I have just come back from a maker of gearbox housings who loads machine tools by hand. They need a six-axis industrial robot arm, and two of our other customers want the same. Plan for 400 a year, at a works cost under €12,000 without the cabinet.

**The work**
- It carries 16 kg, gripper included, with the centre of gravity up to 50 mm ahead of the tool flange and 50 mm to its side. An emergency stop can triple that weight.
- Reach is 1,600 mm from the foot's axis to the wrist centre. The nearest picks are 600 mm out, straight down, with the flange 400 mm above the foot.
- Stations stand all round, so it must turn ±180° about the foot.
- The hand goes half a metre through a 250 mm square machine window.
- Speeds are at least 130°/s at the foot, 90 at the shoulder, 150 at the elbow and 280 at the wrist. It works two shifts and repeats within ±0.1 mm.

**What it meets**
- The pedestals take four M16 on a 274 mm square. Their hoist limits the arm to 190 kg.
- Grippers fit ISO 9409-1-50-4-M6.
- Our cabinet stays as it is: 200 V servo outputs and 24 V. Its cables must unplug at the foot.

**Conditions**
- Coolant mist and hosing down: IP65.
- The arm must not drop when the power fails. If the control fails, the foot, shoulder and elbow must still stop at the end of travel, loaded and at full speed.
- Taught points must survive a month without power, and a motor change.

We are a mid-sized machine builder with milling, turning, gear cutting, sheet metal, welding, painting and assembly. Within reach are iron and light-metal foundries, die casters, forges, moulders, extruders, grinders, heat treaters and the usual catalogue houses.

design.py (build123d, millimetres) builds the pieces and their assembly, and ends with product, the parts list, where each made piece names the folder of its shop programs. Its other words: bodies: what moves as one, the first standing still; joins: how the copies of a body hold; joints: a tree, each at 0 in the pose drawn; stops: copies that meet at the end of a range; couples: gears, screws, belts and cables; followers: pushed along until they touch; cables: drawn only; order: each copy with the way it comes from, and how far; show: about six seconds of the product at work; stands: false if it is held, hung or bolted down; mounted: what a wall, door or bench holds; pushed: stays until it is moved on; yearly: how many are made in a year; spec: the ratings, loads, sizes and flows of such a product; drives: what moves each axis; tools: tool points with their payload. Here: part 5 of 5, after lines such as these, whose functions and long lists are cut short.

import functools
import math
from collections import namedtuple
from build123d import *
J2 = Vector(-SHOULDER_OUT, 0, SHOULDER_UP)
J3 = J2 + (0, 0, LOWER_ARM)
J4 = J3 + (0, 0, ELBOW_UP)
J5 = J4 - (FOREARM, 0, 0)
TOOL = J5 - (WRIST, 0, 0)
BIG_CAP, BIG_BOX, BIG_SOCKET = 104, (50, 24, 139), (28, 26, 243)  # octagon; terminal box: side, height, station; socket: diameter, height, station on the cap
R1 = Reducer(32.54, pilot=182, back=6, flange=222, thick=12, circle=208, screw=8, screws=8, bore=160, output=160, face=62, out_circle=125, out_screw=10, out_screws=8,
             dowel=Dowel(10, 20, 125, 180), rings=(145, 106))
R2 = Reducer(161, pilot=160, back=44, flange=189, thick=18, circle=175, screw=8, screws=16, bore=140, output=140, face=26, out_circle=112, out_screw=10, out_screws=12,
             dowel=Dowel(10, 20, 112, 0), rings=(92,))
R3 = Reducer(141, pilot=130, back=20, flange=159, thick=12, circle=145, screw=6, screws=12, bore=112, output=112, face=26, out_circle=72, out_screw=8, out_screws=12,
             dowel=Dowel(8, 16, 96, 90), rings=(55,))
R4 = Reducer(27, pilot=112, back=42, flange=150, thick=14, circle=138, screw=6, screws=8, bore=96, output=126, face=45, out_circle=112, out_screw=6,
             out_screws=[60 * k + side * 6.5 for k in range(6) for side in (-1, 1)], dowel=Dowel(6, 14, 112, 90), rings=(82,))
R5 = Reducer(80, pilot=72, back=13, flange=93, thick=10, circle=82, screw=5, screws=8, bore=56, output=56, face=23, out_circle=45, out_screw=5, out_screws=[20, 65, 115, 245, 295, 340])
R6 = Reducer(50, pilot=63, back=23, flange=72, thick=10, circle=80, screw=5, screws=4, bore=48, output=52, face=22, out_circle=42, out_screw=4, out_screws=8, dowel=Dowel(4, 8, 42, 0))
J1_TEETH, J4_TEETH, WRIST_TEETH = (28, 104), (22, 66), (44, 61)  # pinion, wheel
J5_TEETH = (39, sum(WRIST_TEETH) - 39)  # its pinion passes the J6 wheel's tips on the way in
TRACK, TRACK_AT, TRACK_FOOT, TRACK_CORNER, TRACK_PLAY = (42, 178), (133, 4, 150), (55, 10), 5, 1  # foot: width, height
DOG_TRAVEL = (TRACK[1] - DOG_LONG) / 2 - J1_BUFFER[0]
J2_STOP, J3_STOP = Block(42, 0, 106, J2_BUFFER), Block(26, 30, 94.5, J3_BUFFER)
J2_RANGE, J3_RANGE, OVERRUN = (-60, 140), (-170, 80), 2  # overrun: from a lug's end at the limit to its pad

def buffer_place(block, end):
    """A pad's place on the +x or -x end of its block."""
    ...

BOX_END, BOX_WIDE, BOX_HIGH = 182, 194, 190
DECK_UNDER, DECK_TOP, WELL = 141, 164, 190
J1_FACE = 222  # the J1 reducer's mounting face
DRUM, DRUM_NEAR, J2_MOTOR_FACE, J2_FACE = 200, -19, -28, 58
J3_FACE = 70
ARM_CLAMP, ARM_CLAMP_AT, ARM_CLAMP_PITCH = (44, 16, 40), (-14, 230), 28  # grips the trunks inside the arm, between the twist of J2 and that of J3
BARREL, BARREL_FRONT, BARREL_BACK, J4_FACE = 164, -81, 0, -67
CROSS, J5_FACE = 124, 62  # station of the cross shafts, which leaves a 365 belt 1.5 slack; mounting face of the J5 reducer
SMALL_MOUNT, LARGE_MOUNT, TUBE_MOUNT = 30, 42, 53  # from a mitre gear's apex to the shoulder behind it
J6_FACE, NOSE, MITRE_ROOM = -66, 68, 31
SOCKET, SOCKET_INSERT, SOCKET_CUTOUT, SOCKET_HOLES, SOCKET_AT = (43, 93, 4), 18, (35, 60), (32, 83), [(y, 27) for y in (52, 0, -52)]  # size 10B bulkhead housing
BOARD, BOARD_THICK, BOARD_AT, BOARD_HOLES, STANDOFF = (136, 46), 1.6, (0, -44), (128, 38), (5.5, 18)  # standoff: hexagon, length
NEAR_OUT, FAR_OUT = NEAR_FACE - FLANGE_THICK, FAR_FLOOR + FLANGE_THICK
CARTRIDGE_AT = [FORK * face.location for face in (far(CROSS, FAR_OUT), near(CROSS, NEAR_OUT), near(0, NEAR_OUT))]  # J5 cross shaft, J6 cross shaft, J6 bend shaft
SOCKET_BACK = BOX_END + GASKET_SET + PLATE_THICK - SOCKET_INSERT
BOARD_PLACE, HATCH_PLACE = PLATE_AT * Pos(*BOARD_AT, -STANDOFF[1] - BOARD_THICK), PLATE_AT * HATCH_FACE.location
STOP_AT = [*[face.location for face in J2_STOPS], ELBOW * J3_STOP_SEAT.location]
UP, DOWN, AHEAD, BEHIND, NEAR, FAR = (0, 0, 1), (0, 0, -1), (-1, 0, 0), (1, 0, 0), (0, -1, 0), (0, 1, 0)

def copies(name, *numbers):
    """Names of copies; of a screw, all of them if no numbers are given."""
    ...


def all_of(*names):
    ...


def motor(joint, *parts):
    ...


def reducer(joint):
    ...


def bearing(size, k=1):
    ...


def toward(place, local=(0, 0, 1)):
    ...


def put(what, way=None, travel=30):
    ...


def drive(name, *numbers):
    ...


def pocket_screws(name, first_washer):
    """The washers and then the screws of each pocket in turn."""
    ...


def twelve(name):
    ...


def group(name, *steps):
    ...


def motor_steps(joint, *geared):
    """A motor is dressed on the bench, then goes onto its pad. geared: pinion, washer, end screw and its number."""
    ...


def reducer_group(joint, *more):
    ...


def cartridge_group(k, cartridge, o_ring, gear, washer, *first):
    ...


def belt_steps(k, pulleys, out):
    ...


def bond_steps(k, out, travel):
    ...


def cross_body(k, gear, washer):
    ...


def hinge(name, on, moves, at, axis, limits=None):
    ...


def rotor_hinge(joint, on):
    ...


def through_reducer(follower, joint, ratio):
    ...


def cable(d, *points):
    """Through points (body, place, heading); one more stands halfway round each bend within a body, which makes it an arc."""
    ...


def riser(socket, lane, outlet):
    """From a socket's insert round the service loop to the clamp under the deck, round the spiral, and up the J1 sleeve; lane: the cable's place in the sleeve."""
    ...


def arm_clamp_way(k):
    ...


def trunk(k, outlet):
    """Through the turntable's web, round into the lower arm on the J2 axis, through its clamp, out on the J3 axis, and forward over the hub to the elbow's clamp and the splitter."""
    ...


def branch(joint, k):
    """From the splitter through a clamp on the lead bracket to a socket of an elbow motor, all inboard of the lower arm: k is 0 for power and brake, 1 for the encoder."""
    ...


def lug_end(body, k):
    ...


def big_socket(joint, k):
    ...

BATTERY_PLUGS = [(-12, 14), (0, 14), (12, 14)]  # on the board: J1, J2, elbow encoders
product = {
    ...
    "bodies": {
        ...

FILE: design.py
        "wrist": [*all_of("Wrist body", "Wrist cartridge", "Wrist O-ring", "J5 reducer output", "J6 reducer case", "J5 output screw", "J6 case screw", "Bearing 6811 inner"),
                  *copies("Bearing 6900 outer", 5, 6), *copies("Small grease plug", 5, 6), "Shaft seal-3"],
        "J6 bend shaft": cross_body(3, "Small mitre gear-3", 4),
        "J6 input": ["J6 reducer input-1", "Small mitre gear-4", "Small shim-5", "End washer-5", "Shaft end screw-5", "Small key-10"],
        "flange": all_of("Tool flange", "J6 reducer output", "Tool flange screw", "Flange dowel"),
    },
    "joins": [
        ["Cable sleeve-1", "Turntable-1", "press"], *[[name, "Cable sleeve-1", "press"] for name in ("Cable entry seal-1", "Sleeve bush-1", "Bearing 6810 inner-1")],
        ["Sleeve seal-1", "Base-1", "press"], ["Wrist seal-1", "Fork-1", "press"], ["Tube seal-1", "Seal carrier-1", "press"],
        *[[f"Shaft seal-{k}", seat, "press"] for k, seat in enumerate(("Fork cartridge-1", "Fork cartridge-2", "Wrist cartridge-1", "Tube shaft-1"), 1)],
        *[[f"Bearing 6900 inner-{k}", f"Cross shaft-{(k + 1) // 2}", "press"] for k in range(1, 7)], ["Bearing 6900 inner-7", "Inner shaft-1", "press"],
        *[[f"Bearing 6900 outer-{k}", seat, "press"] for k, seat in enumerate([*["Fork cartridge-1"] * 2, *["Fork cartridge-2"] * 2, *["Wrist cartridge-1"] * 2], 1)],
        *[[f"Bearing 6800 inner-{k}", "Inner shaft-1", "press"] for k in (1, 2)], ["Bearing 6800 outer-2", "Tube shaft-1", "press"], ["Snap ring-1", "Tube shaft-1", "snap"],
        ["Bearing 6705 inner-1", "Tube shaft-1", "press"], ["Bearing 6809 inner-1", "Tube mitre gear-1", "press"], ["Bearing 6811 inner-1", "Wrist cartridge-1", "press"],
        *[[f"Idler-{k}", f"Tensioner-{k}", "press"] for k in (1, 2)], ["Grommet-1", "Shoulder cover-1", "snap"], ["Grommet-2", "Elbow cover-1", "snap"], ["Web gland-1", "Turntable-1", "press"],
        *[[f"Stop pin-{k}", block, "press"] for k, block in enumerate(("Stop block-1", "Stop block-2", "Elbow stop block-1"), 1)],
        *[[f"{pad}-{k}", seat, "glue"] for k in (1, 2) for pad, seat in (("Base buffer", ("Base-1", "Track end-1")[k - 1]), ("Buffer", f"Stop block-{k}"), ("Elbow buffer", "Elbow stop block-1"))],
        *[[dowel, link, "press"] for dowel, link in (("Large dowel-1", "Base-1"), ("Large dowel-2", "Lower arm-1"), ("J3 dowel-1", "Lower arm-1"),
                                                     ("Forearm dowel-1", "Forearm tube-1"), ("Forearm dowel-2", "Fork-1"), ("Flange dowel-1", "Tool flange-1"))],
    ],
    "joints": [
        hinge("J1", "base", "turntable", (0, 0, J1_FACE - 20), UP, (-180, 180)),
        hinge("J2", "turntable", "lower arm", J2 + (0, J2_FACE, 0), NEAR, J2_RANGE),
        hinge("J3", "lower arm", "elbow", J3 + (0, J3_FACE, 0), NEAR, J3_RANGE),
        hinge("J4", "elbow", "forearm", J4 + (J4_FACE, 0, 0), AHEAD, (-360, 360)),
        hinge("J5", "forearm", "wrist", J5, NEAR, (-120, 135)),
        hinge("J6", "wrist", "flange", J5 + (J6_FACE, 0, 0), AHEAD, (-360, 360)),
        {"name": "stop dog", "type": "slide", "on": "base", "moves": "stop dog", "at": TRACK_AT, "axis": FAR, "range": (-DOG_TRAVEL, DOG_TRAVEL)},
        rotor_hinge("J1", "turntable"), rotor_hinge("J2", "turntable"), *[rotor_hinge(j, "elbow") for j in ("J3", "J4", "J5", "J6")],
        hinge("J1 input", "turntable", "J1 input", (0, 0, J1_FACE), DOWN),
        hinge("J4 input", "elbow", "J4 input", J4 + (J4_FACE + R4.back, 0, 0), AHEAD),
        hinge("J5 shaft", "forearm", "J5 shaft", J5 + (CROSS + TUBE_MOUNT, 0, 0), BEHIND),
        hinge("J5 cross shaft", "forearm", "J5 cross shaft", CARTRIDGE_AT[0].position, FAR),
        hinge("J5 input", "forearm", "J5 input", J5 + (0, FAR_OUT, 0), FAR),
        hinge("J6 shaft", "forearm", "J6 shaft", J5 + (CROSS + SMALL_MOUNT, 0, 0), BEHIND),
        hinge("J6 cross shaft", "forearm", "J6 cross shaft", CARTRIDGE_AT[1].position, NEAR),
        hinge("J6 bend shaft", "wrist", "J6 bend shaft", CARTRIDGE_AT[2].position, NEAR),
        hinge("J6 input", "wrist", "J6 input", J5 + (J6_FACE + R6.back, 0, 0), AHEAD),
    ],
    "stops": [{"joint": "stop dog", "at": side * DOG_TRAVEL, "between": ["Stop dog-1", f"Base buffer-{k}"]} for k, side in enumerate((-1, 1), 1)],
    "followers": [{"joint": "stop dog", "between": ["Stop dog-1", "Striker-1"], "pushed": True}],
    "couples": [
        through_reducer("J1 input", "J1", -R1.ratio),
        {"follows": "J1 rotor", "drive": "J1 input", "ratio": -J1_TEETH[1] / J1_TEETH[0], "between": ["J1 pinion-1", "J1 wheel-1"]},
        through_reducer("J2 rotor", "J2", -R2.ratio),
        through_reducer("J3 rotor", "J3", R3.ratio),
        through_reducer("J4 input", "J4", -R4.ratio),
        {"follows": "J4 rotor", "drive": "J4 input", "ratio": -J4_TEETH[1] / J4_TEETH[0], "between": ["J4 pinion-1", "J4 wheel-1"]},
        through_reducer("J5 input", "J5", R5.ratio),
        {"follows": "J5 cross shaft", "drive": "J5 input", "between": ["Large pulley-1", "Pulley-2"], "belt": "Belt-1"},
        {"follows": "J5 shaft", "drive": "J5 cross shaft", "ratio": -1, "between": ["Tube mitre gear-1", "Large mitre gear-1"]},
        # Both long shafts are also carried round by J4, which adds 66/39 of its turn to the J5 rotor and 61/44 to the J6 rotor
        {"follows": "J5 rotor", "drive": "J5 shaft", "ratio": J5_TEETH[1] / J5_TEETH[0], "between": ["J5 pinion-1", "J5 wheel-1"]},
        through_reducer("J6 input", "J6", -R6.ratio),
        {"follows": "J6 bend shaft", "drive": "J6 input", "ratio": -1, "between": ["Small mitre gear-3", "Small mitre gear-4"]},
        # The bend shaft is also carried round by J5, which adds its turn to the cross shaft
        {"follows": "J6 cross shaft", "drive": "J6 bend shaft", "between": ["Large pulley-2", "Pulley-1"], "belt": "Belt-2"},
        {"follows": "J6 shaft", "drive": "J6 cross shaft", "ratio": -1, "between": ["Small mitre gear-1", "Small mitre gear-2"]},
        {"follows": "J6 rotor", "drive": "J6 shaft", "ratio": WRIST_TEETH[1] / WRIST_TEETH[0], "between": ["Wrist pinion-1", "J6 wheel-1"]},
    ],
    # Each rating is the lesser of the reducer's and the motor's through the gearing at 75 to 80%.
    # Overall ratios and motor speeds: J1 121 (2,920 rpm), J2 161 (2,820), J3 141 (4,000), J4 81 (4,320), J5 87 (4,640), J6 45 (3,340).
    # The controller holds J2 to 8 rad/s2 at full reach, which tilts the J1 reducer with 1,620 of its 1,764 Nm; J2's peak comes only in an emergency stop, for which it bears 3,528.
    "drives": [
        {"joint": "J1", "by": motor("J1", "stator", "rotor"), "rated": 490, "peak": 1225, "speed": 145, "brake": True},
        {"joint": "J2", "by": motor("J2", "stator", "rotor"), "rated": 1000, "peak": 2500, "speed": 105, "brake": True},
        {"joint": "J3", "by": motor("J3", "stator", "rotor"), "rated": 340, "peak": 1020, "speed": 170, "brake": True},
        {"joint": "J4", "by": motor("J4", "stator", "rotor"), "rated": 80, "peak": 240, "speed": 320, "brake": True},
        {"joint": "J5", "by": motor("J5", "stator", "rotor"), "rated": 44, "peak": 96, "speed": 320, "brake": True, "with": "J4"},
        {"joint": "J6", "by": motor("J6", "stator", "rotor"), "rated": 21, "peak": 44, "speed": 450, "brake": True, "with": "J5"},  # and with J4
    ],
    "tools": [{"on": "Tool flange-1", "at": tuple(TOOL), "payload_kg": 16}],
    # Supply, all from the cabinet, whose two-channel stop circuit cuts the drives and lets the brakes fall in:
    #   Power socket, 9 poles of 40 A: the three-phase drive outputs at 200 V of J1 and J2 (12 A, peak 36) and J3 (5.3 A, peak 16), and earth.
    #   Socket-1, 21 of 24 poles of 16 A: the drive outputs of J4 to J6 (2.8 A, peak 8.4), six brake outputs at 24 V 0.9 A, and earth.
    #   Socket-2, signals: six encoder inputs with 5 V 0.2 A each, and six thermal protector inputs.
    #   Battery board: 3.6 V, 0.3 mA, each cell behind a resettable fuse and a diode, for the encoders' turn counts; its three leads join the encoder cables at Socket-2.
    #   J1, J2: a power and brake cable (4 x 1.5 + 2 x 0.5 mm2) and an encoder and protector cable each; the power cables' cores part between the two sockets behind the plate.
    #   J3 to J6: one power trunk (16 x 0.75 + 8 x 0.34 mm2) and one signal trunk, which part into four leads each in the elbow's splitter.
    #   Earth: 2.5 mm2 from the power socket to a bare boss in the base, a core of the power trunk to one in the lower arm, and a core of each power cable to its motor.
    # Every cable is a shielded robot cable, rated for 180 degrees of twist a metre, and is laid untwisted at mid-range. Between grips they take:
    #   J1, 180 degrees in 1.1 m or more, from the base clamp to the sleeve's gland; J2, 100 in 0.62 m, from the web's gland to the arm clamp; J3, 125 in 0.8 m, from there to the elbow's clamp.
    "cables": [
        trunk(0, (0, -14)), trunk(1, (-6, -5)),
        cable(10, *riser(2, 2, (-6, -2)), ("turntable", (14, -70, 365), (0, -1, 0.7)), ("turntable", big_socket("J1", 0) - (58, -13, 16), (0.7, -0.6, 0.45)), ("turntable", big_socket("J1", 0) - (BIG_SOCKET[0] / 2, 0, 0), BEHIND)),
        cable(6, *riser(1, 3, (-12, 6)), ("turntable", (16, -30, 400), (0, -0.5, 1)), ("turntable", (22, -96, 505), (0.5, -0.5, 0.7)), ("turntable", big_socket("J1", 1) - (BIG_SOCKET[0] / 2, 0, 0), BEHIND)),
        cable(10, *riser(2, 4, (-6, -16)), ("turntable", (-30, -70, 380), (-0.4, -1, 1)), ("turntable", (-78, -160, 480), (-0.5, -0.3, 1)), ("turntable", big_socket("J2", 0) + (BIG_SOCKET[0] / 2, 0, 0), AHEAD)),
        cable(6, *riser(1, 5, (-12, -14)), ("turntable", (-60, -70, 365), (-0.4, -1, 0.5)), ("turntable", (-86, -245, 445), (-0.2, -0.7, 0.7)), ("turntable", big_socket("J2", 1) + (BIG_SOCKET[0] / 2, 0, 0), AHEAD)),
        *[branch(joint, k) for joint in ("J3", "J4", "J5", "J6") for k in (0, 1)],
        *[cable(2, ("base", (BOARD_PLACE * Pos(*at, BOARD_THICK)).position, BEHIND), ("base", (BOX_END - 9, at[0], 76), UP), ("base", (BOX_END - 21, at[0], 92), UP),
                ("base", (SOCKET_BACK, at[0], 100), BEHIND)) for at in BATTERY_PLUGS],
        cable(3, lug_end("base", 0), ("base", (130, 40, DECK_UNDER - 5), BEHIND), ("base", (152, -30, DECK_UNDER - 5), NEAR), ("base", (SOCKET_BACK, SOCKET_AT[2][0], DECK_UNDER - 5), BEHIND)),
        cable(3, lug_end("lower arm", 1), ("lower arm", J2 + (36, 130, 0), UP), ("lower arm", arm_clamp_way(0) + (7, 0, -ARM_CLAMP[1] / 2), UP)),
    ],
    "order": [
        put("Base-1"), put("Sleeve seal-1", UP, 45), put("Large dowel-1", UP, 50), drive("Earth screw"), drive("Outlet plug"),
        put("Base buffer-1", UP, 50), put("Stop dog-1", FAR, 145),
        group("track end", put("Track end-1"), put("Base buffer-2", NEAR, 5)), put("@track end", FAR, 45), drive("Track end screw"),
        reducer_group("J1", put("J1 wheel-1", UP, 10), drive("J1 wheel screw"), put(["J1 output O-ring-1", "J1 bore O-ring-1"], DOWN, 10)),
        group("sleeve", put("Cable sleeve-1"), put(bearing(6810), DOWN, 130)),
        group("turntable", put("Turntable-1"), put("@sleeve", DOWN, 80), put("@J1 reducer", DOWN, 130), drive("J1 case screw"), drive("Striker"), drive("Large grease plug", 1, 2), drive("Large grease plug", 3, 4)),
        put("@turntable", UP, 70), drive("J1 output screw"), put("Sleeve bush-1", DOWN, 150), put("Cable entry seal-1", UP, 25),
        *bond_steps(1, DOWN, 145), put("Base clamp-1", DOWN, 145), drive("Base clamp screw"),
        *motor_steps("J1", "J1 pinion-1", "J1 pinion washer-1", "J1 pinion screw", 1),
        reducer_group("J2", put("J2 output O-ring-1", FAR, 15)), put("@J2 reducer", FAR, 85), drive("J2 case screw"), *motor_steps("J2"), drive("J2 input screw"),
        *[group(f"stop {k}", put(f"Stop block-{k}"), put(f"Stop pin-{k}", NEAR, 25), put(f"Buffer-{k}", toward(STOP_AT[k - 1], (end, 0, 0)), 5)) for k, end in enumerate((-1, 1), 1)],
        put("@stop 1", FAR, 45), put("@stop 2", FAR, 45), drive("Stop screw", 1, 2, 3, 4), put("Web gland-1", FAR, 15),
        group("lower arm", put("Lower arm-1"), put(["Large dowel-2", "J3 dowel-1"], NEAR, 20)),
        put("@lower arm", FAR, 45), put(twelve("J2 washer"), FAR, 95), drive("J2 output screw"), drive("Hub plug"), *bond_steps(2, FAR, 85),
        reducer_group("J3", put("J3 output O-ring-1", FAR, 15)),
        reducer_group("J4", put("J4 wheel-1", BEHIND, 10), drive("J4 wheel screw"), put("J4 output O-ring-1", AHEAD, 15)),
        group("forearm tube", put("Forearm tube-1"), put("Forearm dowel-1", BEHIND, 40)), group("tool flange", put("Tool flange-1"), put("Flange dowel-1", BEHIND, 8)),
        group("seal carrier", put("Seal carrier-1"), put("Tube seal-1", BEHIND, 10)),
        group("shafts", put("Tube shaft-1"), put(bearing(6800, 2), AHEAD, 10), put("Snap ring-1", AHEAD, 10), put("Inner shaft-1", BEHIND, 650), put("Shaft seal-4", BEHIND, 55),
              put(bearing(6800, 1), BEHIND, 50), put("@seal carrier", BEHIND, 195), put("@J4 reducer", BEHIND, 190), put(bearing(6705), BEHIND, 80), put("Tube spacer-1", BEHIND, 80), put("Tube key-1", FAR, 8),
              put("J5 wheel-1", BEHIND, 70), drive("Hub set screw", 1), put("Spacer-4", BEHIND, 45), put("Spacer-6", AHEAD, 22), put("Small shim-2", AHEAD, 22), put(copies("Small key", 7, 8), FAR, 6),
              put("J6 wheel-1", BEHIND, 45), put("Spacer-5", BEHIND, 15)),
        group("tube mitre", put("Tube mitre gear-1"), put(bearing(6809), BEHIND, 12)),
        cartridge_group(1, "Fork cartridge-1", "Cartridge O-ring-1", "Large mitre gear-1", 1), cartridge_group(2, "Fork cartridge-2", "Cartridge O-ring-2", "Small mitre gear-2", 3),
        cartridge_group(3, "Wrist cartridge-1", "Wrist O-ring-1", "Small mitre gear-3", 4, put(bearing(6811), FAR, 32)),
        group("J6 reducer", put(reducer("J6")), put("Small shim-5", BEHIND, 22), put("Small key-10", FAR, 6), put("Small mitre gear-4", BEHIND, 22),
              put("End washer-5", BEHIND, 6), drive("Shaft end screw", 5)),
        group("wrist", put("Wrist body-1"), put("@J6 reducer", AHEAD, 65), drive("J6 case screw"), put("@tool flange", AHEAD, 10), drive("Tool flange screw"),
              drive("Small grease plug", 5), drive("Small grease plug", 6)),
        group("fork", put("Fork-1"), put("Wrist seal-1", NEAR, 20), put("@wrist", AHEAD, 110), put(reducer("J5"), FAR, 65), drive("J5 case screw"),
              put("@cartridge 3", NEAR, 60), drive("J5 output screw"), put("Large shim-1", BEHIND, 100), put("Forearm dowel-2", BEHIND, 15), drive("Fork plug"),
              drive("Small grease plug", 3), drive("Small grease plug", 4)),
        group("elbow stop", put("Elbow stop block-1"), put("Stop pin-3", NEAR, 25),
              *[put(f"Elbow buffer-{k}", toward(STOP_AT[2] * buffer_place(J3_STOP, end), (end, 0, 0)), 5) for k, end in enumerate((-1, 1), 1)]),
        group("upper arm", put("Elbow housing-1"), put("@shafts", AHEAD, 155), drive("J4 case screw"), put(bearing(6900, 7), BEHIND, 15), put("End washer-6", BEHIND, 10), drive("End bearing screw"),
              put("End cap-1", BEHIND, 12), drive("End cap screw"), *motor_steps("J4", "J4 pinion-1", "Pinion washer-1", "J4 pinion screw", 1),
              *motor_steps("J5", "J5 pinion-1", "Pinion washer-2", "Wrist pinion screw", 1), *motor_steps("J6", "Wrist pinion-1", "Pinion washer-3", "Wrist pinion screw", 2),
              put("@J3 reducer", FAR, 100), drive("J3 case screw"), *motor_steps("J3"), drive("J3 input screw"), put("@elbow stop", FAR, 30), drive("Stop screw", 5, 6),
              put("Lead bracket-1", FAR, 25), drive("Bracket screw"), put(["Harness clamp-1", "Harness splitter-1", *copies("Lead clamp", 1, 2)], FAR, 10), drive("Clamp screw"),
              drive("Large grease plug", 5, 6), drive("Small grease plug", 1), drive("Small grease plug", 2),
              put("@forearm tube", AHEAD, 545), *pocket_screws("J4 output screw", 1), put("Large shim-2", AHEAD, 145), put("Bearing retainer-1", AHEAD, 145),
              put("Backing ring-1", AHEAD, 50), put("Tube key-2", FAR, 8), put("@tube mitre", AHEAD, 50),
              drive("Hub set screw", 2), put("Small mitre gear-1", AHEAD, 22), put("End washer-2", AHEAD, 6), drive("Shaft end screw", 2), put("@fork", AHEAD, 140), *pocket_screws("Collar screw", 13),
              put("@cartridge 1", FAR, 85), drive("Cartridge screw", 1, 2, 3, 4), put("@cartridge 2", NEAR, 60), drive("Cartridge screw", 5, 6, 7, 8),
              put("Small key-9", BEHIND, 6), *belt_steps(1, (1, 4), FAR), *belt_steps(2, (2, 3), NEAR), put("Far cover-1", FAR, 10), drive("Far cover screw"),
              put("Near cover-1", NEAR, 35), drive("Near cover screw"), drive("Inspection plug")),
        put("@upper arm", NEAR, 40), put(twelve("J3 washer"), FAR, 80), drive("J3 output screw"),
        {"put": ["Arm clamp-1"], "path": [(0, -12, 0), (-ARM_CLAMP_AT[0], 0, -ARM_CLAMP_AT[1]), (0, 75, 0)]}, drive("Arm clamp screw"),
        group("shoulder cover", put("Shoulder cover-1"), put("Grommet-1", FAR, 8)), group("elbow cover", put("Elbow cover-1"), put("Grommet-2", FAR, 8)),
        put("@shoulder cover", FAR, 10), put("@elbow cover", FAR, 10), drive("Hub cover screw"),
        # The harness is drawn in from the elbow, and its contacts are pushed into the sockets while the plate stands out on the service loop.
        group("connector plate", put("Connector plate-1"), put(copies("Standoff", 1, 2, 3, 4), AHEAD, 10), put("Battery board-1", AHEAD, 10), drive("Board screw"),
              put(copies("Socket gasket", 1, 2, 3), BEHIND, 10), put([*copies("Socket", 1, 2), "Power socket-1"], BEHIND, 25), drive("Socket screw")),
        put("Connector gasket-1", BEHIND, 10), put("@connector plate", BEHIND, 30), drive("Plate screw", *range(7, 15)),
        put("Battery gasket-1", BEHIND, 10), put("Battery cover-1", BEHIND, 10), drive("Battery cover screw"),
        put("Floor gasket-1", DOWN, 10), put("Floor plate-1", DOWN, 10), drive("Plate screw", *range(1, 7)),
    ],
    "show": [
        {"move": {"J1": -50, "J2": 35, "J3": 5, "J5": 50}, "seconds": 1.4},
        {"move": {"J2": 55, "J3": 0, "J5": 35, "J6": 90}, "seconds": 0.7},
        {"move": {"J1": 40, "J2": -15, "J3": -25, "J4": 90, "J5": -60}, "seconds": 1.5},
        {"move": {"J1": 130, "J2": 45, "J3": 10, "J4": 180, "J5": -35, "J6": -270}, "seconds": 1.6},
        {"move": {"J1": 0, "J2": 0, "J3": 0, "J4": 0, "J5": 0, "J6": 0}, "seconds": 1.6},
    ],
    "stands": False,
    "mounted": ["Base-1"],
    "spec": {"grams": 170000, "ip": 65, "volts": 200, "mates": [["Tool flange-1", "PCD 50"]],
             "loads": [{"on": "Tool flange-1", "newtons": 470, "way": DOWN, "at": tuple(TOOL)}]},  # the payload at three times its weight
}
